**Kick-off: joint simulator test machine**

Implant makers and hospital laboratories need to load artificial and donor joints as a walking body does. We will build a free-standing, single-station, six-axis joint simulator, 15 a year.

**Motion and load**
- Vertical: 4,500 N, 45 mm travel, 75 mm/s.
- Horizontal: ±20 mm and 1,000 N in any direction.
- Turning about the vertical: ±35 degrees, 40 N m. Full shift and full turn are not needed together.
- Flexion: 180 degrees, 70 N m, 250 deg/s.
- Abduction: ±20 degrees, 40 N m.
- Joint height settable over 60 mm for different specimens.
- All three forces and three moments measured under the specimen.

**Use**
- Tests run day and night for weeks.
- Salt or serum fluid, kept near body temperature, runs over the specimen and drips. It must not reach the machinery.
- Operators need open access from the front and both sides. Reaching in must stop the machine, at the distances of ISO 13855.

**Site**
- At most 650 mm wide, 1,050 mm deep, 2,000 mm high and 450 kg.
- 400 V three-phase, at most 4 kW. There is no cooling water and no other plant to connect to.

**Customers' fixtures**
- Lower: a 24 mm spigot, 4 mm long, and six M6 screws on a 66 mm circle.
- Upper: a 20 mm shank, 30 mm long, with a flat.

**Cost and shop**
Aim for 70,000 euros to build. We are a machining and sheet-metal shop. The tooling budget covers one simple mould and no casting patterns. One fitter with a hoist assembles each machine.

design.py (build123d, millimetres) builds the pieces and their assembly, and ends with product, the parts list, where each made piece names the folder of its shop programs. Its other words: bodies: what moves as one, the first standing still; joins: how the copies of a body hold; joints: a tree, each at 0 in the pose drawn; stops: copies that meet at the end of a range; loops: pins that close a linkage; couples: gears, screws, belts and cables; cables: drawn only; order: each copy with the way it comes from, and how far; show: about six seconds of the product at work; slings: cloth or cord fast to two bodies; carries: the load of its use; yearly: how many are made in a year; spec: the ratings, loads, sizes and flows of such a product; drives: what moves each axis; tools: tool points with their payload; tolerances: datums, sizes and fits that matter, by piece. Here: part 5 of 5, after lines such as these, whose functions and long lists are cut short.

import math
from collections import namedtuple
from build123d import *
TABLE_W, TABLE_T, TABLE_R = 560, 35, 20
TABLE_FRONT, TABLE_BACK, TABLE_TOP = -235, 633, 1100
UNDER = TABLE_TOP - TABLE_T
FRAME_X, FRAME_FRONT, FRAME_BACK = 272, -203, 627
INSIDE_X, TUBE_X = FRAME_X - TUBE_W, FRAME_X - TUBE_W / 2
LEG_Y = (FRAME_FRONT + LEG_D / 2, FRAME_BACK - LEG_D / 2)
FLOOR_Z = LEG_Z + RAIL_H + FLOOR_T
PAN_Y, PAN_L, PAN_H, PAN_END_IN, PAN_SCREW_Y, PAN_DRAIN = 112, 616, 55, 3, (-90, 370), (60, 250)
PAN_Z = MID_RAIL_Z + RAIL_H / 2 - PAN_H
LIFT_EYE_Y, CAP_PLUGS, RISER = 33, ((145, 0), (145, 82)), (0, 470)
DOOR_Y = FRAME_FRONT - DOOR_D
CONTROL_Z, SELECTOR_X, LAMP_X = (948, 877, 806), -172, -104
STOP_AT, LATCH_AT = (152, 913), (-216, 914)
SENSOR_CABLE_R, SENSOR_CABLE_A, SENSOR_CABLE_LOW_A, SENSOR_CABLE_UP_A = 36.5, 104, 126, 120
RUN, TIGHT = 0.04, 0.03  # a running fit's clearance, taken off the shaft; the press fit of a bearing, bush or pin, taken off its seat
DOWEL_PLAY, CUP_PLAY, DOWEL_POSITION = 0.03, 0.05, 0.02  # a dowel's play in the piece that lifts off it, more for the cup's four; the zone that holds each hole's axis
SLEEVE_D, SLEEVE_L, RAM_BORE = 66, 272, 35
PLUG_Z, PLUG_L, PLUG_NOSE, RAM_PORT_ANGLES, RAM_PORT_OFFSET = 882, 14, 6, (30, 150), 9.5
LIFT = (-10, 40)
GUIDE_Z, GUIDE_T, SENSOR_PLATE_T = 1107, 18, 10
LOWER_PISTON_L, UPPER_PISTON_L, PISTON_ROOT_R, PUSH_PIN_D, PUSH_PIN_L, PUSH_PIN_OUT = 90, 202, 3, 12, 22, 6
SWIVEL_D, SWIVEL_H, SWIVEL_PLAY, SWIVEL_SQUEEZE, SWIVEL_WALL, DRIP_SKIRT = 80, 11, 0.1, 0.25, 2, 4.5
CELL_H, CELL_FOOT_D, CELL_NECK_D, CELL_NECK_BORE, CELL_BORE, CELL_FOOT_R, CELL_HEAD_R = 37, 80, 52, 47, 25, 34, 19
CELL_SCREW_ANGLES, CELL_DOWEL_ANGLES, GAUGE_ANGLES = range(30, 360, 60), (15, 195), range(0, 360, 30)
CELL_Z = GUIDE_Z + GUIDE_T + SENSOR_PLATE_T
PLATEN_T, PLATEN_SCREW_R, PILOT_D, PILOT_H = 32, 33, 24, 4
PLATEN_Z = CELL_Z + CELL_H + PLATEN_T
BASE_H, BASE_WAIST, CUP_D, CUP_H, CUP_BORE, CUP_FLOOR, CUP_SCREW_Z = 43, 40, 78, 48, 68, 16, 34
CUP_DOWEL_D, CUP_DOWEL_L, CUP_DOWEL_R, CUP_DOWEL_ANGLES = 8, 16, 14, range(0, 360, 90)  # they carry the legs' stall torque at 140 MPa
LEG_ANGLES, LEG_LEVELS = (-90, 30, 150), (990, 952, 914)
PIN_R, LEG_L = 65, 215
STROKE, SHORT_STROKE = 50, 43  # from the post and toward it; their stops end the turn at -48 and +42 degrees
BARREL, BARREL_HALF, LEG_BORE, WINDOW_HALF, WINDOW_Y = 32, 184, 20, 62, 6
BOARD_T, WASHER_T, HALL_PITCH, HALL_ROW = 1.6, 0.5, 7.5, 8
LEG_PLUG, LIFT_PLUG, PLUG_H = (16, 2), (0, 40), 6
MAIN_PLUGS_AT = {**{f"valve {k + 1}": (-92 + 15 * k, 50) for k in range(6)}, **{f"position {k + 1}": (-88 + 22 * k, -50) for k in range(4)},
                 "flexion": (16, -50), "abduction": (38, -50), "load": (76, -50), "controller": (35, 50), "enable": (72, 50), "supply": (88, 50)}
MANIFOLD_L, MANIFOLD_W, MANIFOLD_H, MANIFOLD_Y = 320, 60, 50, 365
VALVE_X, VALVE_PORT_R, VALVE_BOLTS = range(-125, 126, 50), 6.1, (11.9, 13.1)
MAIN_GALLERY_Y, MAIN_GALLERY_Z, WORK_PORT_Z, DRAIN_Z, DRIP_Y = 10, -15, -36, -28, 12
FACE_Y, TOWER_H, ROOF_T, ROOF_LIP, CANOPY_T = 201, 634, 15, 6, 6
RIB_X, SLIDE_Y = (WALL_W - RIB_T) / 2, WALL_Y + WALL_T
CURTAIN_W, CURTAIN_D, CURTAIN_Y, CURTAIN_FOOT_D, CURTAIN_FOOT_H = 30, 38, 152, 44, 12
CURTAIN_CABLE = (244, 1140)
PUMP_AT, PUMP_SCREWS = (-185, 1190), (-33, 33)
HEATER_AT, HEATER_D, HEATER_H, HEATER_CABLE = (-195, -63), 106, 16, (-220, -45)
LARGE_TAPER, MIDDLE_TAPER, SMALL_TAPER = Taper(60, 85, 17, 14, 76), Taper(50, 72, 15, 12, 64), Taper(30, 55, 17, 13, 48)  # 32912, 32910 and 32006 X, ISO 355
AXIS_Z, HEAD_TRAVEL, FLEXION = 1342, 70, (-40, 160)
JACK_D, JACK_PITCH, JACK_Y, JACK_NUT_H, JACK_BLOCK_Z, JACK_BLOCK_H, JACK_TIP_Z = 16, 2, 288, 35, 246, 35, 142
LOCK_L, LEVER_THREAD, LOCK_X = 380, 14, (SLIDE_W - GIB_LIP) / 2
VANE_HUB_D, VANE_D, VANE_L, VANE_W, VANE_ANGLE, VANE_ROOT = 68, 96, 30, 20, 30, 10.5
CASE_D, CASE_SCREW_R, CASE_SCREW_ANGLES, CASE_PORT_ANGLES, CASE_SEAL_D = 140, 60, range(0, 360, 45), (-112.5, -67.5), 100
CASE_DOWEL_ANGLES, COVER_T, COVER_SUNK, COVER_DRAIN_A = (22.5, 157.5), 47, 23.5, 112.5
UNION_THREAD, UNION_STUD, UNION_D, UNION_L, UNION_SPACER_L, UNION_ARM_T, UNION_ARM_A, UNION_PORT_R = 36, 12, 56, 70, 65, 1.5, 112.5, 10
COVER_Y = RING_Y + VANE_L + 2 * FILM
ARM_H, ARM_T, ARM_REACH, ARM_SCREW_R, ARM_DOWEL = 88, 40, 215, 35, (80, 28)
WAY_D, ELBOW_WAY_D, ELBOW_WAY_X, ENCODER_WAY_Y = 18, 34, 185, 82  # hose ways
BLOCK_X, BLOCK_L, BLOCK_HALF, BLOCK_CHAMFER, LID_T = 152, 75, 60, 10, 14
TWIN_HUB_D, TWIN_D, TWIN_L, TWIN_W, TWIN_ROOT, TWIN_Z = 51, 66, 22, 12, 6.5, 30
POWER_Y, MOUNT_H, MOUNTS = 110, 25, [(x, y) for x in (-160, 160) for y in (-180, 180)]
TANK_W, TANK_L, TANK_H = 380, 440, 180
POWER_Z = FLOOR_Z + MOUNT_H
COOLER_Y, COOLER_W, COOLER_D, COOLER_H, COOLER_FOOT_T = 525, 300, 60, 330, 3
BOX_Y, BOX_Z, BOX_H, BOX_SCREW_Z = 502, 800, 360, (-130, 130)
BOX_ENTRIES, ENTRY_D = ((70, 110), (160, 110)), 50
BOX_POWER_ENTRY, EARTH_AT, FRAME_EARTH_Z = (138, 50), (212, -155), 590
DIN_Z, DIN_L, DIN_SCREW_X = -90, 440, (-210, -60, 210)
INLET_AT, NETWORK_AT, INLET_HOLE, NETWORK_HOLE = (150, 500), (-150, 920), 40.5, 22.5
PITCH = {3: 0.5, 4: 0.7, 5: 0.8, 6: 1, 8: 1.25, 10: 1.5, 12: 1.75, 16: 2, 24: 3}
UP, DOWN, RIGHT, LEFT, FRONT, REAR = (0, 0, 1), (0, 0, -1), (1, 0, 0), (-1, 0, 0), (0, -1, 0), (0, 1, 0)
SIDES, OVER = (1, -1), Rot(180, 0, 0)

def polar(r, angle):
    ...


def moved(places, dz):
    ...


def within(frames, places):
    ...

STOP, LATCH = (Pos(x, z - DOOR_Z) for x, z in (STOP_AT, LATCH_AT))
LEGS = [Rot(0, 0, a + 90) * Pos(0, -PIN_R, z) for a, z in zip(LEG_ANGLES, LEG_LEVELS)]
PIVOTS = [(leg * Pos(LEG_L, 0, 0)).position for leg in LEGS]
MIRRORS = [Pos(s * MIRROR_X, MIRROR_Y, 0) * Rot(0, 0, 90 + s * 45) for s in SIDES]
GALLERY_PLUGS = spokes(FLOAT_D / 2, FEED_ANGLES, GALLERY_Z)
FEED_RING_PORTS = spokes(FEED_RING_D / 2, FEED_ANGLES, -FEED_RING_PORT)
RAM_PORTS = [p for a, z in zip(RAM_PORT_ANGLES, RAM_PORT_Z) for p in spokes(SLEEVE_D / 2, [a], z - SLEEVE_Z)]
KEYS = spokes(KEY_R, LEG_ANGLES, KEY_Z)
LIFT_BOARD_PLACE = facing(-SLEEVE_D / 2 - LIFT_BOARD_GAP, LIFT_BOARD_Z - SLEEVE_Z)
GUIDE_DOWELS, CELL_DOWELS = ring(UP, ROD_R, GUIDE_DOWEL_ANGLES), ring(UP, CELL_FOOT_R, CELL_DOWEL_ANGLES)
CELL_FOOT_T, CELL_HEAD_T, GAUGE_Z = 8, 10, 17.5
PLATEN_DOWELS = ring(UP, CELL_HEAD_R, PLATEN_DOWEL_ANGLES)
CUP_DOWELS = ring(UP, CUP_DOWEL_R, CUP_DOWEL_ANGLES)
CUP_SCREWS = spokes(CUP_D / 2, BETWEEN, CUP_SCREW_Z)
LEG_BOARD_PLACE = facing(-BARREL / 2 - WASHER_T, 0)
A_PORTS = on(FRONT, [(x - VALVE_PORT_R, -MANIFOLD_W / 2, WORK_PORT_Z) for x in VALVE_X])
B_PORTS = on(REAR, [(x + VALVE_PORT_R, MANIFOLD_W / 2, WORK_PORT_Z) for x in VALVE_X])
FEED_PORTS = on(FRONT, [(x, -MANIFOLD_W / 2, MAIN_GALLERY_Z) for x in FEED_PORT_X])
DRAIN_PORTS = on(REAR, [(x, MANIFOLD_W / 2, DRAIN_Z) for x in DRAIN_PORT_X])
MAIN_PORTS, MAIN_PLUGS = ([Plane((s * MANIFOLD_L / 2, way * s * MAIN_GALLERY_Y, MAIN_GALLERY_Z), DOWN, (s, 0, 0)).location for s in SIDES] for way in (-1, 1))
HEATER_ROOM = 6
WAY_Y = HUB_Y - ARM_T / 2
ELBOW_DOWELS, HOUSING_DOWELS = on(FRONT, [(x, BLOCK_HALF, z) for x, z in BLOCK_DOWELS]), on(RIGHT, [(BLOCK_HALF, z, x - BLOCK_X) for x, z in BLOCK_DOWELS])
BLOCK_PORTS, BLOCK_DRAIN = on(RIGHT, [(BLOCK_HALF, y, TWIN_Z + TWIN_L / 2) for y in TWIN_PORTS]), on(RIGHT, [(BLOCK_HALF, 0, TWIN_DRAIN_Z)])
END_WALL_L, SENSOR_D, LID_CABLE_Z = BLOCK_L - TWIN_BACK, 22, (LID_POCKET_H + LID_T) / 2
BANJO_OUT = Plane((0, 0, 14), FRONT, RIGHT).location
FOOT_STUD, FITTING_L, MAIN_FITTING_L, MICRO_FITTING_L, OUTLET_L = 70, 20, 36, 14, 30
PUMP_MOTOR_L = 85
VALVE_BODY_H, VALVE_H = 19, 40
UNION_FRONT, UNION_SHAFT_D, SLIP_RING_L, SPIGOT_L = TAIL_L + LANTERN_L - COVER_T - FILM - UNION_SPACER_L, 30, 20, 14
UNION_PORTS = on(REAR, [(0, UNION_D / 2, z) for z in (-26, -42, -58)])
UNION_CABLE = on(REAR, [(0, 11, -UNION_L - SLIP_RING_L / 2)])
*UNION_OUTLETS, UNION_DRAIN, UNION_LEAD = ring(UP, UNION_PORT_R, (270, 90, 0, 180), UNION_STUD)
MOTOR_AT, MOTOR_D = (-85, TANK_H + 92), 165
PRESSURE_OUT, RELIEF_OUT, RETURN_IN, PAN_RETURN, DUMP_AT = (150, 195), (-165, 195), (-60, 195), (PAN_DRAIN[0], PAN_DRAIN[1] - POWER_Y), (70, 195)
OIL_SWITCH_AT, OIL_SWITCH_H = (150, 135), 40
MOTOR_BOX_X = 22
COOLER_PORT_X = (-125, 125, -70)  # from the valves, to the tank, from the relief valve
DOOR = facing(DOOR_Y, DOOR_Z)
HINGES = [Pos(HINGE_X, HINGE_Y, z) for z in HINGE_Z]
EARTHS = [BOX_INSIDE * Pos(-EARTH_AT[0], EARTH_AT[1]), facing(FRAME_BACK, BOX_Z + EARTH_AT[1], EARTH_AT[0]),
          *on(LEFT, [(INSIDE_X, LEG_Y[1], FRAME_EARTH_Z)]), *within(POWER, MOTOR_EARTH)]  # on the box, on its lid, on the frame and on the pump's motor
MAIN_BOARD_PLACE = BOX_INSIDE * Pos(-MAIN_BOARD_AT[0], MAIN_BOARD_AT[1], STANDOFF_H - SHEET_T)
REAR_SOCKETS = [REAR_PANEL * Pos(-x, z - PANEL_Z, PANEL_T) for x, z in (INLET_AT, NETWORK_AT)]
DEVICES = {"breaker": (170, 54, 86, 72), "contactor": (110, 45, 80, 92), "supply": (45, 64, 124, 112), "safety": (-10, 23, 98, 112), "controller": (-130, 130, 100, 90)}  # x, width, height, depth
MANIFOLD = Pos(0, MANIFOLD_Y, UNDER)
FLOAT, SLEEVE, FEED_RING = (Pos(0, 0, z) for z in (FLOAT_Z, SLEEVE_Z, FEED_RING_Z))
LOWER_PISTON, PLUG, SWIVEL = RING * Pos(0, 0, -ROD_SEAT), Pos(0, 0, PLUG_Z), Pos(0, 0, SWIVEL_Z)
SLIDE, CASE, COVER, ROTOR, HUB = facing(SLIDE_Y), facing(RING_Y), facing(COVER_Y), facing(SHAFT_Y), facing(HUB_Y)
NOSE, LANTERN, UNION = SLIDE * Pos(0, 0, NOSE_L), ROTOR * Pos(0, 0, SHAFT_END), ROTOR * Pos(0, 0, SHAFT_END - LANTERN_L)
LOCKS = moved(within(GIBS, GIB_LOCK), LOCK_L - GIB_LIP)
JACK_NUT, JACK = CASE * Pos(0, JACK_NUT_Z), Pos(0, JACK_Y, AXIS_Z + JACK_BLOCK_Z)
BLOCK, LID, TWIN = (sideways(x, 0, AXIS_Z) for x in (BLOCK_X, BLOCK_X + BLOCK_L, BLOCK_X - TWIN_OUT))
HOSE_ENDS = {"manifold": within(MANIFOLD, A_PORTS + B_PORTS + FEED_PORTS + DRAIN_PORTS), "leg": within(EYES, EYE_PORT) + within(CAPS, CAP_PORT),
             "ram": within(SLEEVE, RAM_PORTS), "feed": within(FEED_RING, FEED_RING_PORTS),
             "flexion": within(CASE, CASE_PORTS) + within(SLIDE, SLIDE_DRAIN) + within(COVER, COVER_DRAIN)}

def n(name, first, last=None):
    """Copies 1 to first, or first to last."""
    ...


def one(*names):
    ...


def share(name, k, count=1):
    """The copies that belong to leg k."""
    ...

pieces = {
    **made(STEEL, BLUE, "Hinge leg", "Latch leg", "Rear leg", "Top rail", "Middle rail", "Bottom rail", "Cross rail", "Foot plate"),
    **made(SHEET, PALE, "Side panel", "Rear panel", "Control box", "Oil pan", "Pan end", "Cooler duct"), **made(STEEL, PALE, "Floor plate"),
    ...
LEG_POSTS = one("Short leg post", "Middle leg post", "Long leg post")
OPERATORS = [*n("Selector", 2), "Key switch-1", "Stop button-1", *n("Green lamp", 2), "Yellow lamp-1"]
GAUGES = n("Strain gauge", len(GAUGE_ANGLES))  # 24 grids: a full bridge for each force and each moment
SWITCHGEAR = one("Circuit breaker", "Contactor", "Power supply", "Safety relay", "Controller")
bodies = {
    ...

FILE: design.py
    "ram": [*one("Upper piston", "Push pin", "Lower piston", "Guide ring", "Piston screw", "Sensor plate", "Load sensor", "Isolation tube", "Specimen plate", "Holder base",
                 "Potting cup", "Cup screw", "Dummy plateau", "Swivel clip", "Upper cable bush", "Lift magnet", "Holder seal"), *n("Specimen plate dowel", 2), *n("Cup dowel", 4),
            *n("Tie rod", 3), *n("Rod screw", 6), *n("Sensor plate screw", 6), *n("Guide dowel", 2), *n("Sensor dowel", 2), *GAUGES,
            *n("Sensor screw", 6), *n("Specimen plate screw", 6), *n("Holder screw", 6), *n("Cup set screw", 3)],
    "swivel": one("Swivel ring", "Swivel seal", "Upper band clamp", "Bellows"),
    **{f"lock {k}": [f"Lock screw-{k}", f"Lock lever-{k}"] for k in (1, 2)},
    "jack": one("Jack screw", "Jack sleeve", "Jack wheel", "Wheel pin"),
    "head": [*one("Head slide", "Jack nut", "Shutter", "Front lip seal", "Front bearing", "Vane ring", "Vane cover", "Rear bearing", "Rear lip seal", "Encoder stator", "Flexion abutment seal",
                  "Union housing", "Union spacer", "Union screw"), *n("End pin", 2), *n("Jack nut screw", 2),
             *n("Shutter screw", 4), *n("Ring seal", 2), *n("Ring dowel", 2), *n("Vane cover screw", 8), *n("Encoder screw", 3), *n("Flexion hose end", 4)],
    "flexion arm": [*one("Flexion rotor", "Flexion vane seal", "Encoder ring", "Hub plate", "Counterweight", "Shaft dowel", "Arm dowel", "Flexion arm", "Arm plug", "Abduction housing", "Abduction lip seal", "Inner bearing",
                         "Abduction cover", "Cover seal", "Outer bearing", "Angle sensor", "Abduction hood", "Abduction wall",
                         "Front cone", "Front shim", "Front circlip", "Rear cone", "Rear nut", "Union lantern", "Union shaft"), *n("Drain hose end", 2), *n("Seal washer", 2), *n("Seal screw", 2),
                    *n("Bleed nipple", 2), *n("Hood screw", 2), *n("Hub screw", 6), *n("Arm screw", 8), *n("Counterweight screw", 2), *n("Housing screw", 4), *n("Housing dowel", 2),
                    *n("Abduction hose end", 4), *n("Cover screw", 4), *n("Abduction abutment seal", 2)],
    "abduction arm": [*one("Abduction rotor", "Angle magnet", "Abduction arm", "Upper holder", "Holder dowel", "Holder set screw", "Drawbolt", "Dummy stem", "Dummy head"), *n("Abduction arm screw", 2),
                      *one("Inner cone", "Inner shim", "Inner circlip", "Outer cone", "Outer nut"), *n("Stem screw", 2), *n("Abduction vane seal", 2)],
}

FRONT_LEGS, REAR_LEGS = one("Hinge leg", "Latch leg"), n("Rear leg", 2)
joins = [
    *[[f"{rail} rail-{k + 1}", legs[k], "weld"] for rail in ("Top", "Middle", "Bottom") for legs in (FRONT_LEGS, REAR_LEGS) for k in (0, 1)],  # MAG fillet and flare welds
    *[[f"Cross rail-{k + 1}", leg, "weld"] for k, legs in enumerate((FRONT_LEGS, REAR_LEGS)) for leg in legs],
    *[[plate, leg, "weld"] for plate, leg in zip(n("Foot plate", 4), (FRONT_LEGS[0], REAR_LEGS[0], FRONT_LEGS[1], REAR_LEGS[1]))],
    *[[c, "Oil pan-1", "weld"] for c in n("Pan end", 2) + one("Pan outlet")],
    *[[c, "Control box-1", "press"] for c in n("Standoff", 6) + n("Clinch nut", 3)], *[[c, "Control box-1", "snap"] for c in n("Box grommet", 3)],
    *[[c, "Mounting rail-1", "snap"] for c in SWITCHGEAR], *[[c, "Tower face-1", "snap"] for c in n("Face grommet", 2)],
    *[[c, "Table-1", "press"] for c in n("Table plug", 2) + n("Post dowel", 2)],
    *[[*one(band, "Bellows"), "clamp"] for band in ("Band clamp", "Upper band clamp")], *[[*one("Bellows", seat), "press"] for seat in ("Bellows collar", "Swivel ring")],
    ["Heater pad-1", "Reservoir plate-1", "glue"], *[[f"Mirror-{k}", f"Mirror post-{k}", "glue"] for k in (1, 2)],
    *[[c, seat, "glue"] for c in n("Feed tube", 3) for seat in one("Bearing plate", "Feed ring")],
    *[[c, "Bearing plate-1", "glue"] for c in n("Restrictor", 6)],  # screwed in with thread sealant
    *[[c, "Sleeve-1", "press"] for c in n("Bracket dowel", 3) + one("Sleeve liner")], *[[c, "Holder base-1", "press"] for c in n("Cup dowel", 4)],
    *[[c, "Sleeve-1", "glue"] for c in n("Ram key", 3)],  # retaining compound, which cures with the piston in place
    *[[c, seat, "press"] for name, seat in (("Guide", "Upper piston-1"), ("Sensor", "Sensor plate-1"), ("Specimen plate", "Load sensor-1")) for c in n(f"{name} dowel", 2)],
    *[[f"{a}-{k}", f"{b}-{k}", "press"] for a, b in (("Bracket bearing", "Sleeve bracket"), ("Eye bearing", "Cylinder eye"), ("Piston pin", "Leg piston")) for k in (1, 2, 3)],
    *[[c, f"Leg piston-{k + 1}", "glue"] for k in range(3) for c in share("Leg magnet", k, 2)], ["Lift magnet-1", "Guide ring-1", "glue"],
    ["Angle magnet-1", "Abduction rotor-1", "glue"], *[[c, "Load sensor-1", "glue"] for c in GAUGES],
    *[[*one(a, b), "press"] for a, b in (("Holder dowel", "Abduction arm"), ("Wheel pin", "Jack screw"), ("Front bearing", "Head slide"), ("Front lip seal", "Head slide"),
                                         ("Rear bearing", "Vane cover"), ("Rear lip seal", "Vane cover"), ("Arm plug", "Flexion arm"), ("Inner bearing", "Abduction housing"),
                                         ("Abduction lip seal", "Abduction housing"), ("Abduction wall", "Abduction housing"), ("Outer bearing", "Abduction wall"),
                                         ("Front cone", "Flexion rotor"), ("Rear cone", "Flexion rotor"), ("Inner cone", "Abduction rotor"), ("Outer cone", "Abduction rotor"),
                                         ("Shaft dowel", "Flexion rotor"), ("Arm dowel", "Hub plate"))],
    *[[*one(a, b), "glue"] for a, b in (("Flexion vane seal", "Flexion rotor"), ("Flexion abutment seal", "Vane ring"), ("Encoder ring", "Flexion rotor"), ("Angle sensor", "Abduction cover"),
                                        ("Dummy head", "Dummy stem"), ("Bellows collar", "Table"), ("Isolation tube", "Sensor plate"), ("Upper cable bush", "Sensor plate"), ("Lower cable bush", "Bearing plate"),
                                        ("Stop ring", "Sleeve"))],
    *[[c, seat, "glue"] for name, seat in (("vane", "Abduction rotor-1"), ("abutment", "Abduction housing-1")) for c in n(f"Abduction {name} seal", 2)],
    *[[c, "Head slide-1", "press"] for c in n("Ring dowel", 2) + n("End pin", 2)], *[[c, "Abduction housing-1", "press"] for c in n("Housing dowel", 2)],
]


def aim(place, local=UP):
    return [round(v, 6) for v in (place * Pos(*local)).position - place.position]


JACK_TURNS, UNLOCKED = HEAD_TRAVEL / JACK_PITCH * 360, {"lock 1": 180, "lock 2": 180}
joints = [
    *[joint for k, leg in enumerate(LEGS) for joint in (
        {"name": f"swing {k + 1}", "type": "hinge", "on": "frame", "moves": f"cylinder {k + 1}", "at": list(PIVOTS[k]), "axis": UP},
        {"name": f"leg {k + 1}", "type": "slide", "on": f"cylinder {k + 1}", "moves": f"piston {k + 1}", "at": list(leg.position), "axis": aim(leg, LEFT), "range": [-SHORT_STROKE, STROKE]})],
    {"name": "sleeve pin", "type": "hinge", "on": "piston 1", "moves": "sleeve", "at": list(LEGS[0].position), "axis": UP},
    # Nothing interlocks lift and head: only this specimen, which touches as drawn, needs the head raised before the ram can rise
    {"name": "lift", "type": "slide", "on": "sleeve", "moves": "ram", "at": [0, 0, PLUG_Z], "axis": UP, "range": LIFT, "after": {**UNLOCKED, "jack": LIFT[1] / JACK_PITCH * 360}},
    # The bellows holds the swivel back while the ram turns.
    {"name": "swivel", "type": "hinge", "on": "ram", "moves": "swivel", "at": list(SWIVEL.position), "axis": UP, "holds_by": one("Swivel seal", "Isolation tube")},
    *[{"name": f"lock {k + 1}", "type": "screw", "on": "frame", "moves": f"lock {k + 1}", "at": list(lock.position), "axis": REAR, "pitch": PITCH[8], "range": [0, 180],
       "holds_by": [f"Lock screw-{k + 1}", f"Gib-{k + 1}"]} for k, lock in enumerate(LOCKS)],
    {"name": "jack", "type": "hinge", "on": "frame", "moves": "jack", "at": list(JACK.position), "axis": DOWN, "range": [0, JACK_TURNS], "after": UNLOCKED, "holds_by": one("Jack screw", "Jack nut")},
    {"name": "head height", "type": "slide", "on": "frame", "moves": "head", "at": list(SLIDE.position), "axis": UP, "range": [0, HEAD_TRAVEL], "after": UNLOCKED,
     "holds_by": one("Lock screw", "Head slide")},
    # The actuator turns its whole range; past about 110 degrees this specimen's stem meets the cup, and a test takes other fixtures.
    {"name": "flexion", "type": "hinge", "on": "head", "moves": "flexion arm", "at": [0, SLIDE_Y, AXIS_Z], "axis": FRONT, "range": FLEXION},
    {"name": "abduction", "type": "hinge", "on": "flexion arm", "moves": "abduction arm", "at": [BLOCK_X + 14, 0, AXIS_Z], "axis": RIGHT, "range": [-25, 25]},
    {"name": "latch", "type": "hinge", "on": "door", "moves": "latch", "at": list((DOOR * LATCH).position), "axis": FRONT, "range": [0, 90], "holds_by": one("Latch spindle", "Latch body")},
    {"name": "door", "type": "hinge", "on": "frame", "moves": "door", "at": list(HINGES[0].position), "axis": UP, "range": [0, 180], "after": {"latch": 90}, "holds_by": "hand"},
]

# Stall force is area times pressure; the rating leaves a third of the pressure to the servo valve.
PRESSURE = 8  # MPa


def drive(joint, fixed, moving, area, speed):
    return {"joint": joint, "by": [fixed, moving], "rated": round(2 / 3 * PRESSURE * area), "peak": round(PRESSURE * area), "speed": speed, "brake": False}


drives = [
    *[drive(f"leg {k}", f"Leg cylinder-{k}", f"Leg piston-{k}", math.pi * LEG_BORE ** 2 / 4, 120) for k in (1, 2, 3)],
    drive("lift", "Sleeve-1", "Upper piston-1", math.pi * RAM_BORE ** 2 / 4, 100),
    drive("flexion", "Vane ring-1", "Flexion rotor-1", VANE_L * (VANE_D ** 2 - VANE_HUB_D ** 2) / 8000, 300),
    drive("abduction", "Abduction housing-1", "Abduction rotor-1", TWIN_L * (TWIN_D ** 2 - TWIN_HUB_D ** 2) / 4000, 100),
]


def stage(x, y, turn):
    """The three strokes that put the lower mount at x, y, turned by this angle; shift (25) and turn (40 degrees) share the stroke. The swivel stays behind."""
    pins = [Vector(x, y) + Vector(polar(PIN_R, a + turn)) for a in LEG_ANGLES]
    return {f"leg {k + 1}": round(math.hypot(pin.X - post.X, pin.Y - post.Y) - LEG_L, 1) for k, (pin, post) in enumerate(zip(pins, PIVOTS))} | {"swivel": -turn}


show = [
    {"move": {"lift": -2, "flexion": 18, "abduction": 6, **stage(8, 0, 8)}, "seconds": 0.7},
    {"move": {"lift": -8, "flexion": 62, "abduction": -12, **stage(-16, 10, -20)}, "seconds": 1.0},
    {"move": {"lift": 0, "flexion": -25, "abduction": 25, **stage(0, 0, 35)}, "seconds": 1.3},
    {"move": {"lift": -8, "flexion": 60, "abduction": -25, **stage(20, -14, 0)}, "seconds": 1.3},
    {"move": {"lift": -2, "flexion": 10, "abduction": 0, **stage(0, 0, -35)}, "seconds": 1.0},
    {"move": {"lift": 0, "flexion": 0, "abduction": 0, **stage(0, 0, 0)}, "seconds": 0.7},
]


def put(copies, way=UP, travel=60):
    return {"put": [copies] if isinstance(copies, str) else copies, "from": list(way), "travel": travel}


def led(copies, *path):
    return {"put": [copies] if isinstance(copies, str) else copies, "path": list(path)}


def radially(copies, places, travel=30):
    return [put(c, aim(p), travel) for c, p in zip(copies, places)]


def group(name, first, *steps):
    return {"group": name, "steps": [{"put": [first] if isinstance(first, str) else first}, *steps]}


def sides(copies, travel=30, inward=False):
    """The first half comes from the right, the second from the left."""
    half = len(copies) // 2
    return [put(copies[:half], LEFT if inward else RIGHT, travel), put(copies[half:], RIGHT if inward else LEFT, travel)]


def leg_steps(k):
    along, back, out = aim(LEGS[k], RIGHT), aim(LEGS[k], LEFT), aim(LEGS[k], FRONT)
    seals, screws, magnets, washers = share("Cap seal", k, 2), share("Cap screw", k, 8), share("Leg magnet", k, 2), share("Pivot washer", k, 2)
    return [group(f"piston {k + 1}", share("Leg piston", k), put(magnets[0], along, 10), put(magnets[1], back, 10)),
            group(f"eye {k + 1}", share("Cylinder eye", k), put(share("Eye bearing", k), UP, 20), put(seals[0], back, 10)),
            group(f"cap {k + 1}", share("Cylinder cap", k), put(seals[1], along, 10)),
            group(f"leg {k + 1}", share("Leg cylinder", k), put(f"@piston {k + 1}", back, 320), put(f"@eye {k + 1}", along, 20),
                  put(f"@cap {k + 1}", back, 20), put(screws[:4], along, 30), put(screws[4:], back, 30), put(f"Leg hose end-{k + 1}", aim(LEGS[k], REAR), 20), put(f"Leg hose end-{k + 4}", DOWN, 20),
                  put(share("Leg board washer", k, 5), out, 10), put(share("Leg board", k), out, 10), put(share("Leg board screw", k), out, 15),
                  put(share("Shield spacer", k, 4), out, 10), put(share("Leg shield", k, 2), out, 40), put(share("Shield screw", k, 4), out, 20)),
            put(share("Bracket dowel", k), out, 20), put(f"@bracket {k + 1}", out, 20), put(share("Bracket screw", k, 2), out, 25),
            put(LEG_POSTS[k], DOWN, 40), put(f"@leg {k + 1}", out, 60), put(washers[0], out, 40),
            *[put(c, DOWN, 40) for c in (share("Pivot ring", k), washers[1], share("Pivot screw", k))], put(share("Piston pin", k), DOWN, 30)]


order = [
    group("right side", "Hinge leg-1", put("Foot plate-1", DOWN), put(one("Top rail", "Middle rail", "Bottom rail"), REAR), put("Rear leg-1", REAR), put("Foot plate-2", DOWN)),
    group("left side", "Latch leg-1", put("Foot plate-3", DOWN), put(["Top rail-2", "Middle rail-2", "Bottom rail-2"], REAR), put("Rear leg-2", REAR), put("Foot plate-4", DOWN)),
    {"put": ["@right side"]}, put(n("Cross rail", 2), LEFT), put("@left side", LEFT),
    *[step for k in range(1, 5) for step in (group(f"foot {k}", f"Levelling foot-{k}", put(f"Foot nut-{k}")), put(f"@foot {k}", DOWN))],
    put("Latch keeper-1", RIGHT, 20), put(n("Keeper screw", 2), RIGHT, 20),

    *[group(f"bracket {k + 1}", share("Sleeve bracket", k), put(share("Bracket bearing", k), UP, 20)) for k in range(3)],
    group("lower piston", "Lower piston-1", put("Guide ring-1", DOWN, 20), put("Lift magnet-1", FRONT, 10), put("Piston screw-1", DOWN, 40), put(n("Tie rod", 3), UP, 100), put(n("Rod screw", 3), DOWN, 30)),
    group("upper piston", "Upper piston-1", put("Push pin-1", UP, 30), put(n("Guide dowel", 2), UP, 20)),
    group("plug", "Sleeve plug-1", put("Plug seal-1", DOWN, 15)), group("swivel", "Swivel ring-1", put("Swivel seal-1", UP, 15)),
    group("sensor", "Load sensor-1", *[put(gauge, (*polar(1, a), 0), 30) for gauge, a in zip(GAUGES, GAUGE_ANGLES)], put(n("Specimen plate dowel", 2), UP, 20)),
    group("column", "Sleeve-1", put("@plug", UP, 240), put("Sleeve liner-1", UP, 220), put("Bearing plate-1", DOWN, 280), put(n("Flange screw", 6), UP, 30),
          put("Stop ring-1", DOWN, 260),
          *radially(n("Gallery plug", 3), GALLERY_PLUGS), put(n("Restrictor", 3), UP, 10), put(n("Restrictor", 4, 6), DOWN, 10), put("Lower cable bush-1", UP, 30),
          *radially(n("Ram hose end", 2), RAM_PORTS), put(n("Feed tube", 3), DOWN, 260), put("Feed ring-1", DOWN, 90), put("Feed ring screw-1", FRONT, 30),
          *radially(n("Feed hose end", 3), FEED_RING_PORTS),
          put("@lower piston", DOWN, 370), put(n("Lift board washer", 2), FRONT, 10), put("Lift board-1", FRONT, 10), put(n("Lift board screw", 2), FRONT, 20), put("@upper piston", UP, 200),
          *radially(n("Ram key", 3), KEYS), put("Key ring-1", UP, 60), put(n("Rod screw", 4, 6), UP, 30), put("Sensor plate-1", UP, 30), put(n("Sensor plate screw", 6), UP, 30), put(n("Sensor dowel", 2), UP, 20), put("@sensor", UP, 20),
          put(n("Sensor screw", 6), UP, 50), put("Upper cable bush-1", UP, 50), put("Isolation tube-1", UP, 60)),
    group("manifold", "Manifold-1", put(n("Servo valve", 6), DOWN, 20), put(n("Valve screw", 24), DOWN, 50), *sides(n("Manifold plug", 2)), *sides(n("Main hose end", 2)),
          put(n("Manifold hose end", 6) + n("Manifold hose end", 13, 15), FRONT, 20), put(n("Manifold hose end", 7, 12) + n("Manifold hose end", 16, 18), REAR, 20)),
    group("flexion rotor", "Flexion rotor-1", put("Flexion vane seal-1", REAR, 80)), group("vane ring", "Vane ring-1", put("Flexion abutment seal-1", REAR, 40)),
    group("union", one("Union shaft", "Union housing"), put(n("Abduction hose end", 3, 4) + ["Drain hose end-2"], FRONT, 15)),
    group("head", "Head slide-1", put(n("Ring dowel", 2) + n("End pin", 2), REAR, 20), put("@flexion rotor", REAR, 100),
          put("Ring seal-1", REAR, 100), put("@vane ring", REAR, 100), put("Ring seal-2", REAR, 70), put("Vane cover-1", REAR, 70), put(n("Vane cover screw", 8), REAR, 100),
          put(one("Front bearing", "Front cone"), FRONT, 70), *[put(c, FRONT, 50) for c in one("Front shim", "Front circlip", "Front lip seal")],
          put(one("Rear bearing", "Rear cone"), REAR, 60), put("Rear nut-1", REAR, 40), put("Rear lip seal-1", REAR, 30),
          put(one("Encoder stator", "Encoder ring"), REAR, 20), put(n("Encoder screw", 3), REAR, 20), *radially(n("Flexion hose end", 4), HOSE_ENDS["flexion"], 15),
          put("Union lantern-1", REAR, 20), put("Union spacer-1", REAR, 30), put("@union", REAR, 40), put("Union screw-1", REAR, 120),
          put("Jack nut-1", REAR, 20), put(n("Jack nut screw", 2), REAR, 70), put("Jack screw-1", UP, 40)),
    group("tower", "Tower plate-1", put("@head", REAR, 70), put(n("Gib", 2), REAR, 60), put(n("Gib screw", 10), REAR, 80), put("Jack block-1", UP, 180), put(n("Tower rib", 2), REAR, 60),
          put(n("Tower plate screw", 10), FRONT, 50), put("Jack sleeve-1", UP, 140), put("Jack wheel-1", UP, 40), put("Wheel pin-1", RIGHT, 40), put("Shutter-1", FRONT, 40), put(n("Shutter screw", 4), FRONT, 20)),
    group("face", "Tower face-1", put("Fluid pump-1", FRONT, 100), put(n("Pump screw", 2), REAR, 20), put(n("Face grommet", 2), FRONT, 10)),
    *[group(f"lock {k}", f"Lock screw-{k}", put(f"Lock lever-{k}", REAR, 20)) for k in (1, 2)],
    group("abduction cover", "Abduction cover-1", put("Angle sensor-1", RIGHT, 20)),
    group("abduction rotor", "Abduction rotor-1", put("Angle magnet-1", RIGHT, 10), put(n("Abduction vane seal", 2), RIGHT, 40)),
    group("abduction arm", "Abduction arm-1", put("Holder dowel-1", DOWN, 15), put("Upper holder-1", DOWN, 20), put("Drawbolt-1", UP, 60), put("Holder set screw-1", FRONT, 15),
          put("Dummy stem-1", DOWN, 40), put(n("Stem screw", 2), REAR, 15), put("Dummy head-1", DOWN, 20)),
    # The three hoses go onto the housing's fittings first, and are drawn through the loose arm, out at its plug and back into the hub's way.
    # As the arm is offered up they are pushed through the rotor, and their swivel nuts are made up in the lantern while the tower is still open.
    group("arm", "Abduction housing-1", put(n("Abduction abutment seal", 2), RIGHT, 50), put("@abduction rotor", RIGHT, 90), put("Abduction wall-1", RIGHT, 40),
          put(one("Inner bearing", "Inner cone"), LEFT, 40), *[put(c, LEFT, 20) for c in one("Inner shim", "Inner circlip", "Abduction lip seal")], put(n("Seal washer", 2), LEFT, 10), put(n("Seal screw", 2), LEFT, 20),
          put(one("Outer bearing", "Outer cone"), RIGHT, 30), put("Outer nut-1", RIGHT, 15), put("Cover seal-1", RIGHT, 15), put("@abduction cover", RIGHT, 30),
          put(n("Cover screw", 4), RIGHT, 30), put(n("Abduction hose end", 2) + one("Drain hose end"), REAR, 15), put(n("Housing dowel", 2), REAR, 20), put("Flexion arm-1", REAR, 30), put(n("Housing screw", 4), REAR, 130),
          put("Arm plug-1", LEFT, 15), put(n("Bleed nipple", 2), UP, 15), put("Abduction hood-1", UP, 20), put(n("Hood screw", 2), UP, 25)),
    group("bellows", "Bellows-1", put("Band clamp-1", DOWN, 15)),
    group("reservoir plate", "Reservoir plate-1", put("Heater pad-1", DOWN, 15)),
    group("station", "Table-1", put("Bellows collar-1", UP, 20), put(n("Table plug", 2) + n("Post dowel", 2), UP, 20), *sides(n("Blanking screw", 2)),
          put("@column", DOWN, 140), put(n("Spacer", 8), DOWN, 40), put("Support plate-1", DOWN, 340), put(n("Spacer screw", 8), UP, 80),
          put("@tower", UP), put(n("Tower bolt", 9), DOWN), *[step for k in range(3) for step in leg_steps(k)], put("@manifold", DOWN), put(n("Manifold screw", 4), DOWN, 80),
          put(n("Tower bar", 4), UP), put(n("Bar screw", 4), DOWN), led("@face", [0, -100, 0], [0, 0, 660]),
          put("Shaft dowel-1", FRONT, 20), put("Hub plate-1", FRONT, 30), put(n("Hub screw", 6), FRONT, 40), put("Arm dowel-1", FRONT, 20), put("@arm", FRONT, 30), put(n("Arm screw", 8), FRONT, 70),
          put("Counterweight-1", FRONT, 60), put(n("Counterweight screw", 2), FRONT, 60),
          put("Tower back-1", REAR, 80), *[put(f"@lock {k}", REAR, LOCK_L) for k in (1, 2)], *sides(n("Tower side", 2)), *sides(n("Tower side screw", 24)), put("Roof-1", UP), put(n("Roof screw", 6), UP, 40),
          put("@swivel", UP, 30), put("Swivel clip-1", UP, 15), put("@bellows", UP, 80), put("Upper band clamp-1", UP, 20),
          put("Specimen plate-1", UP, 20), put(n("Specimen plate screw", 6), UP, 50), put("Holder seal-1", UP, 10), put("Holder base-1", UP, 20),
          put(n("Holder screw", 6), UP, 50), put(n("Cup dowel", 4), UP, 15), put("Potting cup-1", UP, 20), put("Cup screw-1", UP, 70),
          put("Dummy plateau-1", UP, 40), *radially(n("Cup set screw", 3), CUP_SCREWS, 15), led("@abduction arm", [-10, 0, 0], [0, -120, 0]),
          led(n("Abduction arm screw", 2), [-60, 0, 0], [0, -120, 0]),
          put("Reservoir spacer-1", UP, 20), put("@reservoir plate", UP, 20), put("Reservoir screw-1", UP, 40),
          put(n("Mirror post", 2), UP, 20), put(n("Post screw", 2), DOWN), *[put(f"Mirror-{k + 1}", aim(p, RIGHT), 30) for k, p in enumerate(MIRRORS)], put(n("Post cap", 2), UP, 20)),
    put("@station", UP, 400), *[led(share("Table bolt", k, 4), [0, 0, -80], [60 * s, 0, 0]) for k, s in enumerate(SIDES)],
    put(n("Curtain foot", 2), UP, 20), *[put(share("Light curtain", k) + share("Curtain lens", k) + share("Curtain cap", k, 2), UP, 20) for k in (0, 1)],
    *[led(share("Curtain screw", k), [0, 0, -115], [60 * s, 0, 0]) for k, s in enumerate(SIDES)],
    put("Canopy-1", UP, 20), put(n("Canopy washer", 4), UP, 10), put(n("Front canopy screw", 2) + n("Rear canopy screw", 2), UP, 50),

    group("power", "Power unit-1", put(n("Rubber mount", 4), DOWN, 20), put("Floor plate-1", DOWN, 20), put(n("Mount screw", 4), DOWN, 20),
          *[put(c, REAR, 30) for c in ("Earth lug-4", "Earth washer-4", "Earth screw-2")]),
    group("cooler", "Oil cooler-1", put("Cooler duct-1", REAR, 20), put(n("Duct screw", 4), REAR, 90)),
    led("@power", [0, 0, 13], [560, 0, 0]), led("@cooler", [0, -64, 0], [560, 0, 0]),
    *[led(share(name, k, 2), [0, 0, 20], [reach * s, 0, 0]) for name, reach in (("Cooler screw", 130), ("Floor screw", 60)) for k, s in enumerate(SIDES)],
    group("pan", "Oil pan-1", put(n("Pan end", 2), UP, 60), put("Pan outlet-1", DOWN, 20)), put("@pan", FRONT, 660),
    *[led(share("Pan washer", k, 2), [0, 0, 60], [-100 * s, 0, 0]) for k, s in enumerate(SIDES)],
    *[led(share("Pan screw", k, 2), [20 * s, 0, 0], [0, 0, 60], [-100 * s, 0, 0]) for k, s in enumerate(SIDES)],
    group("control box", "Control box-1", put(n("Standoff", 6) + n("Clinch nut", 3) + n("Box grommet", 2), FRONT, 15), put("Box grommet-3", DOWN, 15), put("Interface board-1", REAR, 130),
          put(n("Interface board screw", 6), REAR, 130), put("Mounting rail-1", REAR, 130), put(n("Mounting rail screw", 3), REAR, 130), put(SWITCHGEAR, REAR, 130),
          put("Earth stud-1", FRONT, 20), *[put(c, REAR, 130) for c in one("Earth lug", "Earth washer", "Earth nut")]),
    put("@control box", REAR, 140), put(n("Box washer", 4), REAR, 50), *sides(n("Box screw", 4), inward=True), *[put(c, LEFT, 20) for c in ("Earth lug-3", "Earth washer-3", "Earth screw-1")],
    group("rear panel", "Rear panel-1", put(one("Mains inlet", "Network socket"), REAR, 40), put(one("Inlet nut", "Socket nut"), FRONT, 40),
          put("Earth stud-2", REAR, 20), *[put(f"Earth {name}-2", FRONT, 20) for name in ("lug", "washer", "nut")]),
    put("@rear panel", REAR), put(n("Rear panel screw", 6), REAR, 20),
    group("door", "Door-1", put("Stop collar-1", FRONT, 20), put(OPERATORS, FRONT, 30), put(n("Contact block", 4) + n("Lamp block", 3), REAR, 30), put(one("Latch body", "Latch spindle"), FRONT, 60),
          put("Latch nut-1", REAR, 60), *[put([f"Hinge base-{k}", f"Hinge leaf-{k}"], RIGHT, 20) for k in (1, 2)], put(n("Hinge leaf screw", 4), LEFT, 20)),
    put("@door", FRONT, 80), put(n("Hinge base screw", 4), FRONT, 40),
    led("Latch cam-1", [0, 70, 0], [-100, 0, 0]), led("Cam screw-1", [0, 70, 0], [-100, 0, 0]), *sides(n("Side panel", 2)), *sides(n("Side panel screw", 16)),
]


# ================================================================ Hoses and cables

BEND = 3.6  # radius, in diameters


def out_of(place, *reaches):
    return [(place * Pos(0, 0, z)).position for z in reaches]


def cable(d, finish, *runs):
    """Each run is a body and corners on it, which are rounded; between two runs the cable hangs free."""
    through = []
    for body, *corners in runs:
        corners = [Vector(c) for c in corners]
        ways = [(b - a).normalized() for a, b in zip(corners, corners[1:])]
        points = [(corners[0], ways[0])]
        for corner, a, b in zip(corners[1:], ways, ways[1:]):
            half, r = math.radians(a.get_angle(b)) / 2, BEND * d
            middle = (corner + (b - a).normalized() * r * (1 / math.cos(half) - 1), (a + b).normalized())
            points += [(corner - a * r * math.tan(half), a), *[middle] * (half > 0.4), (corner + b * r * math.tan(half), b)]
        through += [[body, [round(v, 2) for v in p], [round(v, 4) for v in way]] for p, way in [*points, (corners[-1], ways[-1])]]
    return {"d": d, "finish": finish, "through": through}


def hose(*runs, d=8):
    return cable(d, "black rubber", *runs)


def wire(*runs, d=4, finish="grey plastic"):
    return cable(d, finish, *runs)


def level(point, z):
    return Vector(point).X, Vector(point).Y, z


def dropped(end, z, reach=32):
    """From a level hose end, round a bend and straight down to z."""
    start, corner = out_of(end, FITTING_L, FITTING_L + reach)
    return [start, corner, level(corner, z)]


def at_axis(x, y, z):
    return x, y, AXIS_Z + z


def riser(x, y, *heights):
    return [(RISER[0] + x, RISER[1] + y, z) for z in heights]


def rising(x, y, foot, to_x, to_y, top):
    """Up through the table, and on to the back of the tower, from where it arches over to the head."""
    return [*riser(x, y, foot, 1125), (to_x, to_y, 1230), (to_x, to_y, top)]


def on_tank(at, *heights):
    return [(at[0], at[1] + POWER_Y, POWER_Z + TANK_H + h) for h in heights]


def on_cooler(k, *heights):
    return [(COOLER_PORT_X[k], COOLER_Y, FLOOR_Z + COOLER_H + h) for h in heights]


def to_eye(k, z):
    return f"cylinder {k + 1}", *dropped(HOSE_ENDS["leg"][k], z)[::-1]


def to_cap(k):
    return f"cylinder {k + 1}", *out_of(HOSE_ENDS["leg"][3 + k], 110, FITTING_L)


def to_case(end, x, y, z):
    """Down from a loop behind the head, and forward to a port on it."""
    start, corner = out_of(end, FITTING_L, FITTING_L + 32)
    return "head", (x, y, z), (x, y, corner.Z), corner, start


def to_union(place, reach):
    """Down from a loop behind the head, onto the rotary union's housing."""
    return "head", *out_of(UNION * place, reach + 30, reach)


def through_shaft(outlet, reach, x, z, y, *last):
    """From the rotary union's shaft, through the lantern and the hollow flexion rotor and along the arm; it turns with them, so nothing twists."""
    return ("flexion arm", *out_of(UNION * outlet, reach, reach + 1)), ("flexion arm", at_axis(x, LANTERN.position.Y - UNION_STUD, z), at_axis(x, y, z), *last)


def to_abduction(k, z):
    start = out_of(within(BLOCK, BLOCK_PORTS + BLOCK_DRAIN)[k], MICRO_FITTING_L)[0]
    return through_shaft([*UNION_OUTLETS, UNION_DRAIN][k], MICRO_FITTING_L, 0, z, WAY_Y, at_axis(start.X, WAY_Y, z), *[at_axis(start.X, 115, z), (start.X, 95, start.Z)] * (z != 0), start)


A, B, FEED, DRAIN = (within(MANIFOLD, ports) for ports in (A_PORTS, B_PORTS, FEED_PORTS, DRAIN_PORTS))
MAIN_ENDS = within(within(MANIFOLD, MAIN_PORTS), [BANJO_OUT])
hoses = [
    hose(("frame", *on_tank(PRESSURE_OUT, 65, 125), (205, 462, 440), (205, 462, 840), *out_of(MAIN_ENDS[0], 130, MAIN_FITTING_L)), d=13),
    hose(("frame", *out_of(MAIN_ENDS[1], MAIN_FITTING_L, 130), (-195, 460, 840), (-195, 460, 620), *on_cooler(0, 85, 22)), d=13),
    hose(("frame", *on_cooler(1, 22, 77), (40, 445, 503), *on_tank(RETURN_IN, 140, 25)), d=13),
    hose(("frame", *on_cooler(2, 22, 77), (-110, 420, 500), *on_tank(RELIEF_OUT, 140, 25)), d=13),  # the pump's surplus passes the cooler too
    hose(("frame", (*PAN_DRAIN, PAN_Z - OUTLET_L), *on_tank(PAN_RETURN, 25)), d=25),
    hose(("frame", *dropped(A[5], 880)), to_eye(0, 880)),
    hose(("frame", *dropped(B[5], 640), (-190, 280, 640), (-190, 280, 980), (-190, 215, 980), (-190, 215, 880)), to_cap(0)),
    hose(("frame", *dropped(A[1], 880), (-120, 370, 850), (-120, 370, 800)), to_eye(1, 860)),
    hose(("frame", *dropped(B[1], 720)), to_cap(1)),
    hose(("frame", *dropped(A[0], 680)), to_eye(2, 780)),
    hose(("frame", *dropped(B[0], 740)), to_cap(2)),
    *[hose(("frame", *dropped(end, z)), ("sleeve", *dropped(ram, z, 50)[::-1])) for end, ram, z in zip((B[4], A[4]), HOSE_ENDS["ram"], (810, 720))],
    *[hose(("frame", *dropped(FEED[2 - k], 780, 50)), ("sleeve", *dropped(end, 780, 24)[::-1]), d=6) for k, end in enumerate(HOSE_ENDS["feed"])],
    hose(("frame", *dropped(A[2], 935), *rising(-31, 0, 935, -70, 590, 1320)), to_case(HOSE_ENDS["flexion"][0], -60, 360, 1290)),
    hose(("frame", *out_of(B[2], FITTING_L), *riser(VALVE_X[2] + VALVE_PORT_R, -20, UNDER + WORK_PORT_Z, 1135), (68, 450, 1170), (68, 590, 1190), (68, 590, 1320)), to_case(HOSE_ENDS["flexion"][1], 70, 360, 1290)),
    hose(("frame", *out_of(DRAIN[2], FITTING_L, 103), *rising(4, 28, UNDER + DRAIN_Z, 15, 605, 1250)), to_case(HOSE_ENDS["flexion"][2], 55, 385, 1220), d=6),
    hose(("frame", *out_of(DRAIN[0], FITTING_L, 103), *rising(-4, 28, UNDER + DRAIN_Z, -116, 605, 1520)), to_case(HOSE_ENDS["flexion"][3], -116, 380, 1490), d=6),
    hose(("frame", *dropped(A[3], 935), *rising(19, 14, 935, 30, 580, 1420)), to_union(UNION_PORTS[0], SPIGOT_L), d=4),
    hose(("frame", *out_of(B[3], FITTING_L), *rising(VALVE_X[3] + VALVE_PORT_R, -5, UNDER + WORK_PORT_Z, 45, 560, 1420)), to_union(UNION_PORTS[1], SPIGOT_L), d=4),
    hose(("frame", *out_of(DRAIN[1], FITTING_L), *riser(0, -22, UNDER + DRAIN_Z, 1200), (-15, 570, 1300), (-15, 570, 1420)), to_union(UNION_PORTS[2], SPIGOT_L), d=6),
    hose(*to_abduction(0, -5.2), d=4), hose(*to_abduction(1, 5.2), d=4), hose(*to_abduction(2, 0), d=6),
]

ENTRY_PLACES = sorted([polar(16, a) for a in range(0, 360, 36)] + [polar(6, a) for a in (30, 150, 270)])
SIGNALS = sorted((name for name in MAIN_PLUGS_AT if name not in ("supply", "enable", "controller")), key=lambda name: MAIN_PLUGS_AT[name][0])


def plug(board, at, *reaches):
    return out_of(board * Pos(*at, BOARD_T + PLUG_H), *reaches)


def entry(k, dx, dz, *depths):
    return [(BOX_ENTRIES[k][0] + dx, BOX_Y + y, BOX_Z + BOX_ENTRIES[k][1] + dz) for y in depths]


def from_board(name, *onward):
    """From a plug of the interface board, out through the first grommet."""
    k = SIGNALS.index(name)
    return "frame", *plug(MAIN_BOARD_PLACE, MAIN_PLUGS_AT[name], 0, 18 + 4.5 * k), *entry(0, *ENTRY_PLACES[k], 33.6 + 4.5 * k, -22), *onward


def terminal(name, dx, y, reach):
    """A terminal on top of a device and a point above it; underneath, if the reach is negative."""
    x, _, high, _ = DEVICES[name]
    return [(x + dx, BOX_Y + y, BOX_Z + DIN_Z + math.copysign(high / 2, reach) + h) for h in (0, reach)]


def from_device(name, dx, y, k, *onward):
    """From a terminal, out through the second grommet."""
    start, corner = terminal(name, dx, y, 40 + 5 * k)
    inside, outside = entry(1, *polar(13, 72 * k), y, -22)
    return "frame", start, corner, level(inside, corner[2]), inside, outside, *onward


def link(one_end, other_end, d=3, finish="blue plastic"):
    return wire(("frame", *one_end, *other_end[::-1]), d=d, finish=finish)


def gland(dx, dy, *heights):
    return [(BOX_POWER_ENTRY[0] + dx, BOX_Y + BOX_POWER_ENTRY[1] + dy, z) for z in heights]


def on_door(x, z):
    return x, DOOR_Y + 28, z


def to_board(body, board, at, z):
    """Up from a loop at z, and round into the plug of an upright board."""
    start, corner = plug(board, at, 0, 32)
    return body, level(corner, z), corner, start


def to_curtain(side):
    x, z = side * CURTAIN_CABLE[0], CURTAIN_CABLE[1]
    return [*riser(10 * side, 10, 990, 1140), (90 * side, 375, 1230), (190 * side, 375, 1230), (x, 290, z), (x, 194, z), (x + 7 * side, 180, z), (x + 7 * side, CURTAIN_Y + CURTAIN_D / 2, z)]


def in_cell(r, angle, *heights):
    return [(*polar(r, angle), z) for z in heights]


def coil(*turns):
    """The load sensor's cable winds once round the ram, which takes up the stroke."""
    return [(*polar(SENSOR_CABLE_R, angle), z) for angle, z in turns]


LID_X, MOTOR_BOX, EARTH_GREEN = BLOCK_X + BLOCK_L + LID_CABLE_Z, (MOTOR_BOX_X, POWER_Y, POWER_Z + MOTOR_AT[1]), "#7fb428 plastic"
MOTOR_LUG = EARTHS[3].position + Vector(0, 1, 6)

wires = [
    *[wire(from_board(f"valve {k + 1}", (x, MANIFOLD_Y, 950), (x, MANIFOLD_Y, UNDER - MANIFOLD_H - VALVE_H))) for k, x in enumerate(VALVE_X)],
    *[wire(from_board(f"position {k + 1}", (x, y, 870), (x, y, 820)), to_board(f"cylinder {k + 1}", LEGS[k] * LEG_BOARD_PLACE, LEG_PLUG, 850))
      for k, (x, y) in enumerate(((150, 260), (110, 430), (-150, 300)))],
    wire(from_board("position 4", (45, 420, 860), (45, 330, 700), (45, 330, 680)), to_board("sleeve", SLEEVE * LIFT_BOARD_PLACE, LIFT_PLUG, 680)),
    wire(from_board("load", (-45, 330, 860), (-45, 330, 800)),
         ("sleeve", *in_cell(62, SENSOR_CABLE_LOW_A, 800, 865), *in_cell(SENSOR_CABLE_R, SENSOR_CABLE_LOW_A, 888, 940), *in_cell(SENSOR_CABLE_R, SENSOR_CABLE_A, 975, 1080),
          *coil((60, 1081), (15, 1083), (-30, 1085), (-45, 1085.5))),
         ("ram", *coil((-145, 1090), (170, 1091)), *in_cell(SENSOR_CABLE_R, SENSOR_CABLE_UP_A, 1092, CELL_Z + 15), *in_cell(CELL_NECK_D / 2 + 1.5, 105, CELL_Z + 27))),
    wire(from_board("flexion", *rising(12, -12, 990, 55, 540, 1420)), ("head", at_axis(48, 380, 40), at_axis(48, 380, 0), at_axis(48, COVER_Y + COVER_T + 5, 0))),
    wire(from_board("abduction", *rising(0, 0, 990, -35, 560, 1420)), to_union(UNION_CABLE[0], 0), d=3, finish="black rubber"),
    wire(*through_shaft(UNION_LEAD, 0, -5, 0, WAY_Y - 5, *[at_axis(x, y, 0) for x, y in ((197, WAY_Y - 5), (197, ENCODER_WAY_Y), (LID_X, ENCODER_WAY_Y), (LID_X, SENSOR_D / 2))]), d=3, finish="black rubber"),
    *[wire(from_device("safety", 5 * s, 60 + 5 * s, k, *to_curtain(s))) for k, s in enumerate(SIDES)],
    wire(from_device("controller", 40, 45, 2, *riser(-12, -4, 990, 1140), (-90, 375, 1215), (PUMP_AT[0], 375, 1215), (PUMP_AT[0], 320, PUMP_AT[1]), (PUMP_AT[0], FACE_Y + PUMP_MOTOR_L, PUMP_AT[1]))),
    wire(from_device("controller", 50, 35, 3, (-225, 470, 1000), (-225, 420, 1030), (*HEATER_CABLE, 1030), (*HEATER_CABLE, TABLE_TOP + HEATER_ROOM - 1.5))),
    wire(from_device("safety", 0, 78, 4, (225, 440, 870), (225, 440, 600), (225, 40, 600), (225, 40, 720), (225, -30, 720), (225, -30, 660)),
         ("door", on_door(215, 660), on_door(215, STOP_AT[1]), on_door(STOP_AT[0] + 15, STOP_AT[1])), d=7),
    wire(("door", on_door(STOP_AT[0], STOP_AT[1] - 15), on_door(STOP_AT[0], CONTROL_Z[2]), on_door(LAMP_X + 15, CONTROL_Z[2])), d=6),
    *[wire(("door", on_door(LAMP_X, low + 15), on_door(LAMP_X, high - 15)), d=5) for high, low in zip(CONTROL_Z, CONTROL_Z[1:])],
    *[wire(("door", on_door(LAMP_X - 15, z), on_door(SELECTOR_X + 15, z))) for z in CONTROL_Z],
    wire(("frame", (INLET_AT[0], FRAME_BACK - 28, INLET_AT[1]), *gland(12, 0, INLET_AT[1]), terminal("breaker", -20, BOX_POWER_ENTRY[1], -1)[0]), d=10, finish="black rubber"),
    wire(("frame", terminal("contactor", 16, BOX_POWER_ENTRY[1], -1)[0], *gland(-12, 0, 575), (90, 445, 560), (90, 445, MOTOR_BOX[2]), (MOTOR_BOX[0], 400, MOTOR_BOX[2]), MOTOR_BOX), d=9, finish="black rubber"),
    wire(("frame", *terminal("safety", 0, 36, -26), *gland(0, -14, 635, 595), (175, 432, 590), (175, 432, 470), *on_tank(DUMP_AT, 108, 90))),
    wire(("frame", *terminal("safety", 0, 58, -20), *gland(0, 8, 641, 550), (150, 440, 490), *on_tank(OIL_SWITCH_AT, 160, OIL_SWITCH_H))),
    wire(("frame", *terminal("supply", 0, 64, -16), *gland(0, 14, 632, 595), (0, 475, 560), (0, 470, FLOOR_Z + 190 + 125))),
    wire(("frame", (INLET_AT[0] + 12, FRAME_BACK - 28, INLET_AT[1]), *gland(12, 13, INLET_AT[1], 645), (EARTH_AT[0] - 25, 540, 645), (EARTH_AT[0] - 25, BOX_Y + 3.5, 645), (EARTH_AT[0] - 5, BOX_Y + 3.5, 645)), d=3, finish=EARTH_GREEN),
    wire(("frame", *[(EARTH_AT[0], y, BOX_Z + EARTH_AT[1] + rise) for y, rise in ((BOX_Y + 3.5, 5), (BOX_Y + 3.5, 30), (FRAME_BACK - 2, 30), (FRAME_BACK - 2, 5))]), d=3, finish=EARTH_GREEN),
    wire(("frame", (EARTH_AT[0], BOX_Y + 2.5, 639), (EARTH_AT[0], 539, 639), *gland(12, -13, 639, FRAME_EARTH_Z), *[(INSIDE_X - 2, y, FRAME_EARTH_Z) for y in (555, LEG_Y[1] - 5)]), d=3, finish=EARTH_GREEN),
    wire(("frame", (EARTH_AT[0] + 4, BOX_Y + 2.5, 650), (EARTH_AT[0] + 4, 545, 650), *gland(0, -7, 650, 575), (104, 436, 560), (104, 436, MOTOR_LUG.Z), (MOTOR_LUG.X, 380, MOTOR_LUG.Z), MOTOR_LUG), d=3, finish=EARTH_GREEN),
    link(terminal("breaker", 0, 25, 30), terminal("contactor", 0, 25, 33), 6, "black plastic"),
    link(terminal("breaker", 12, 14, 50), terminal("supply", 15, 14, 31), 5, "black plastic"),
    link(terminal("supply", -15, 20, 15), terminal("safety", 0, 20, 28)),
    link(terminal("supply", -22, 28, 22), terminal("controller", 55, 22, 34)),
    link(terminal("safety", 0, 16, -22), terminal("contactor", 0, 16, -31)),
    link(terminal("safety", 0, 26, -14), terminal("controller", 50, 26, -13)),
    link(terminal("controller", -58, 50, 60), plug(MAIN_BOARD_PLACE, MAIN_PLUGS_AT["supply"], 0, 34), 4),
    link([*terminal("safety", -7, 82, 25), (-30, BOX_Y + 110, 815)], plug(MAIN_BOARD_PLACE, MAIN_PLUGS_AT["enable"], 0, 96)),
    link(terminal("controller", -20, 55, 70), plug(MAIN_BOARD_PLACE, MAIN_PLUGS_AT["controller"], 0, 40), 7, "grey plastic"),
    link(terminal("controller", -40, 64, 60), out_of(REAR_SOCKETS[1], -26, -50), 5, "#d8c62a plastic"),
]

# Supply rails
#   400 V, three phases, 10 A: inlet > circuit breaker > contactor with overload relay > pump motor (3 kW, 6 A), and > power supply; earth goes to its own stud on the box, and on to the rear panel, the frame and, beside its cable, the pump's motor.
#   24 V, 10 A, from the power supply: cooler fan 2.5 A, heater 2.1 A, dump valve 1 A, controller 0.6 A, fluid pump 0.4 A, light curtain 0.4 A, interface board 0.4 A, safety relay and lamps 0.3 A.
#   12 V, 0.25 A, from the interface board: valve drivers and six gauge bridges of 1000 ohm. 5 V, 0.45 A, from the same: Hall sensor boards, encoder and angle sensor.
# Drivers and inputs
#   Six servo valves (20 mA; legs 3 and 2, flexion, abduction, lift and leg 1 from the left): a bridged current driver each on the interface board, cables "valve".
#   The controller commands them with +/-10 V, and 0 V is no flow. Relays short the coils unless the safety relay is closed (cable "enable") and the controller's heartbeat runs.
#   Three leg boards and the lift board: cables "position"; ring encoder: "flexion"; angle sensor: "abduction", through the rotary union's slip ring; six bridges: "load", to the board's balance trimmers and amplifiers.
#   The board passes all of them on to the controller's analogue and SSI inputs, cable "controller".
#   Fluid pump and heater: outputs of the controller. Fan: the power supply.
#   Stop button, selectors, key switch and light curtain: the two channels of the safety relay, which drops the contactor, opens the dump valve and centres the servo valves. No axis has a brake; the counterweight keeps flexion from sinking.
#   The tank's switch is in series with the stop button: it opens at low oil or 65 C, and the pump stays off until the relay is reset.
cables = hoses + wires


def flow(start, end, bore):
    return {"of": "hydraulic oil", "bar": 10 * PRESSURE, "in": list(start), "out": list(end), "bore": bore}


flows = [  # from each port to the room that it fills
    *[flow(*out_of(end, FITTING_L - 2), (leg * Pos(s * (BARREL_HALF - 20), 0, 0)).position, 3.5) for k, leg in enumerate(LEGS) for s, end in zip(SIDES, HOSE_ENDS["leg"][k::3])],
    *[flow(*out_of(end, FITTING_L - 2), (0, 0, PLUG_Z + s * (PLUG_L / 2 + PLUG_NOSE + 5)), 3.5) for s, end in zip(SIDES, HOSE_ENDS["ram"])],
    *[flow(*out_of(end, FITTING_L - 2), *out_of(end, -CASE_D / 2 + VANE_D / 2 - 7), 3.5) for end in HOSE_ENDS["flexion"][:2]],
    *[flow(*out_of(end, MICRO_FITTING_L - 2), (BLOCK * Pos(*polar((TWIN_HUB_D + TWIN_D) / 4, s * 35), TWIN_Z + TWIN_L / 2)).position, 2) for s, end in zip((-1, 1), within(BLOCK, BLOCK_PORTS))],
]


def dowel_holes(places, z):
    return [{"at": list(p.position), "size": "H7", "position": DOWEL_POSITION} for p in moved(places, z)]


# Sensor, specimen plate, cup and abduction housing come off in service, and any spare fits: each pattern of dowel holes is cut in one set-up on the mill.
tolerances = {name: {"general": "ISO 2768-mK", "datums": datums, "features": features} for name, datums, features in (
    ("Sensor plate", [[CELL_BORE / 2, 0, 0], [0, 0, -SENSOR_PLATE_T + PUSH_PIN_OUT / 2]], dowel_holes(CELL_DOWELS, -SENSOR_PLATE_T / 2)),
    ("Load sensor", [[CELL_FOOT_R, 0, 0], [0, 0, CELL_H - CELL_HEAD_T / 2]], dowel_holes(CELL_DOWELS, CELL_FOOT_T / 2) + dowel_holes(PLATEN_DOWELS, CELL_H - CELL_HEAD_T / 2)),
    ("Specimen plate", [[CELL_FOOT_R, 0, -PLATEN_T], [(CELL_BORE - RUN) / 2, 0, -PLATEN_T - DRIP_SKIRT / 2]], dowel_holes(PLATEN_DOWELS, CELL_HEAD_T / 2 - PLATEN_T)),
    ("Holder base", [[*polar(CUP_DOWEL_R, 45), BASE_H], [(PILOT_D - RUN) / 2, 0, -PILOT_H / 2]], dowel_holes(CUP_DOWELS, BASE_H - CUP_DOWEL_L / 4)),
    ("Potting cup", [[CUP_BORE / 2, 0, 0], [CUP_D / 2, 0, CUP_FLOOR / 2]], dowel_holes(CUP_DOWELS, CUP_DOWEL_L / 4)),
    ("Flexion arm", [[ELBOW_WAY_X, BLOCK_HALF, ARM_H / 2 - 2], [ELBOW_WAY_X, WAY_Y, ARM_H / 2], [ARM_REACH, WAY_Y, 0]], dowel_holes(ELBOW_DOWELS, -5)),
    ("Abduction housing", [[BLOCK_HALF, ARM_H / 4, BLOCK_L - 5], [0, 0, MIDDLE_TAPER.width], [0, ARM_H / 2 - 2, 0]], dowel_holes(HOUSING_DOWELS, -5)))}

product = {
    "name": "Six-axis hydraulic joint simulator",
    "yearly": 15,
    "pieces": pieces,
    "bodies": bodies,
    "joins": joins,
    "joints": joints,
    "loops": [{"between": [f"piston {k + 1}", "sleeve"], "at": list(LEGS[k].position), "axis": UP} for k in (1, 2)],
    "couples": [{"follows": "head height", "drive": "jack", "ratio": JACK_PITCH / 360, "between": one("Jack nut", "Jack screw")}],
    "stops": [{"joint": "head height", "at": at, "between": one("Head slide", "Tower plate")} for at in (0, HEAD_TRAVEL)] + [{"joint": "door", "at": 0, "between": one("Door", "Latch leg")}]
             + [{"joint": "lift", "at": at, "between": one(piston, "Sleeve plug")} for at, piston in zip(LIFT, ("Upper piston", "Lower piston"))]
             + [{"joint": f"leg {k}", "at": at, "between": [f"Leg piston-{k}", f"Cylinder {end}-{k}"]} for k in (1, 2, 3) for at, end in ((-SHORT_STROKE, "eye"), (STROKE, "cap"))]
             + [{"joint": "flexion", "at": at, "between": ["Flexion rotor-1", pin]} for at, pin in zip(FLEXION, n("End pin", 2))],
    "slings": [["Bellows-1", "frame", "swivel"]],  # a rubber bellows that is clamped to both and folds, but is no stop
    "drives": drives,
    "tools": [{"on": "Specimen plate-1", "at": [0, 0, PLATEN_Z], "payload_kg": 5}, {"on": "Upper holder-1", "at": [0, 0, AXIS_Z], "payload_kg": 5}],
    "tolerances": tolerances,
    "cables": cables,
    "order": order,
    "show": show,
    "carries": [{"on": ["Potting cup-1"], "newtons": 4500}, {"on": ["Upper holder-1"], "newtons": 4500, "way": UP}],
    "spec": {"size": [TABLE_W, None, 1760], "grams": 363000, "volts": 400, "watts": 3300, "hot": {"Heater pad-1": 45}, "flows": flows,
             "loads": [{"in": c, "bar": 10 * PRESSURE} for c in one("Abduction housing", "Abduction wall")]},
}
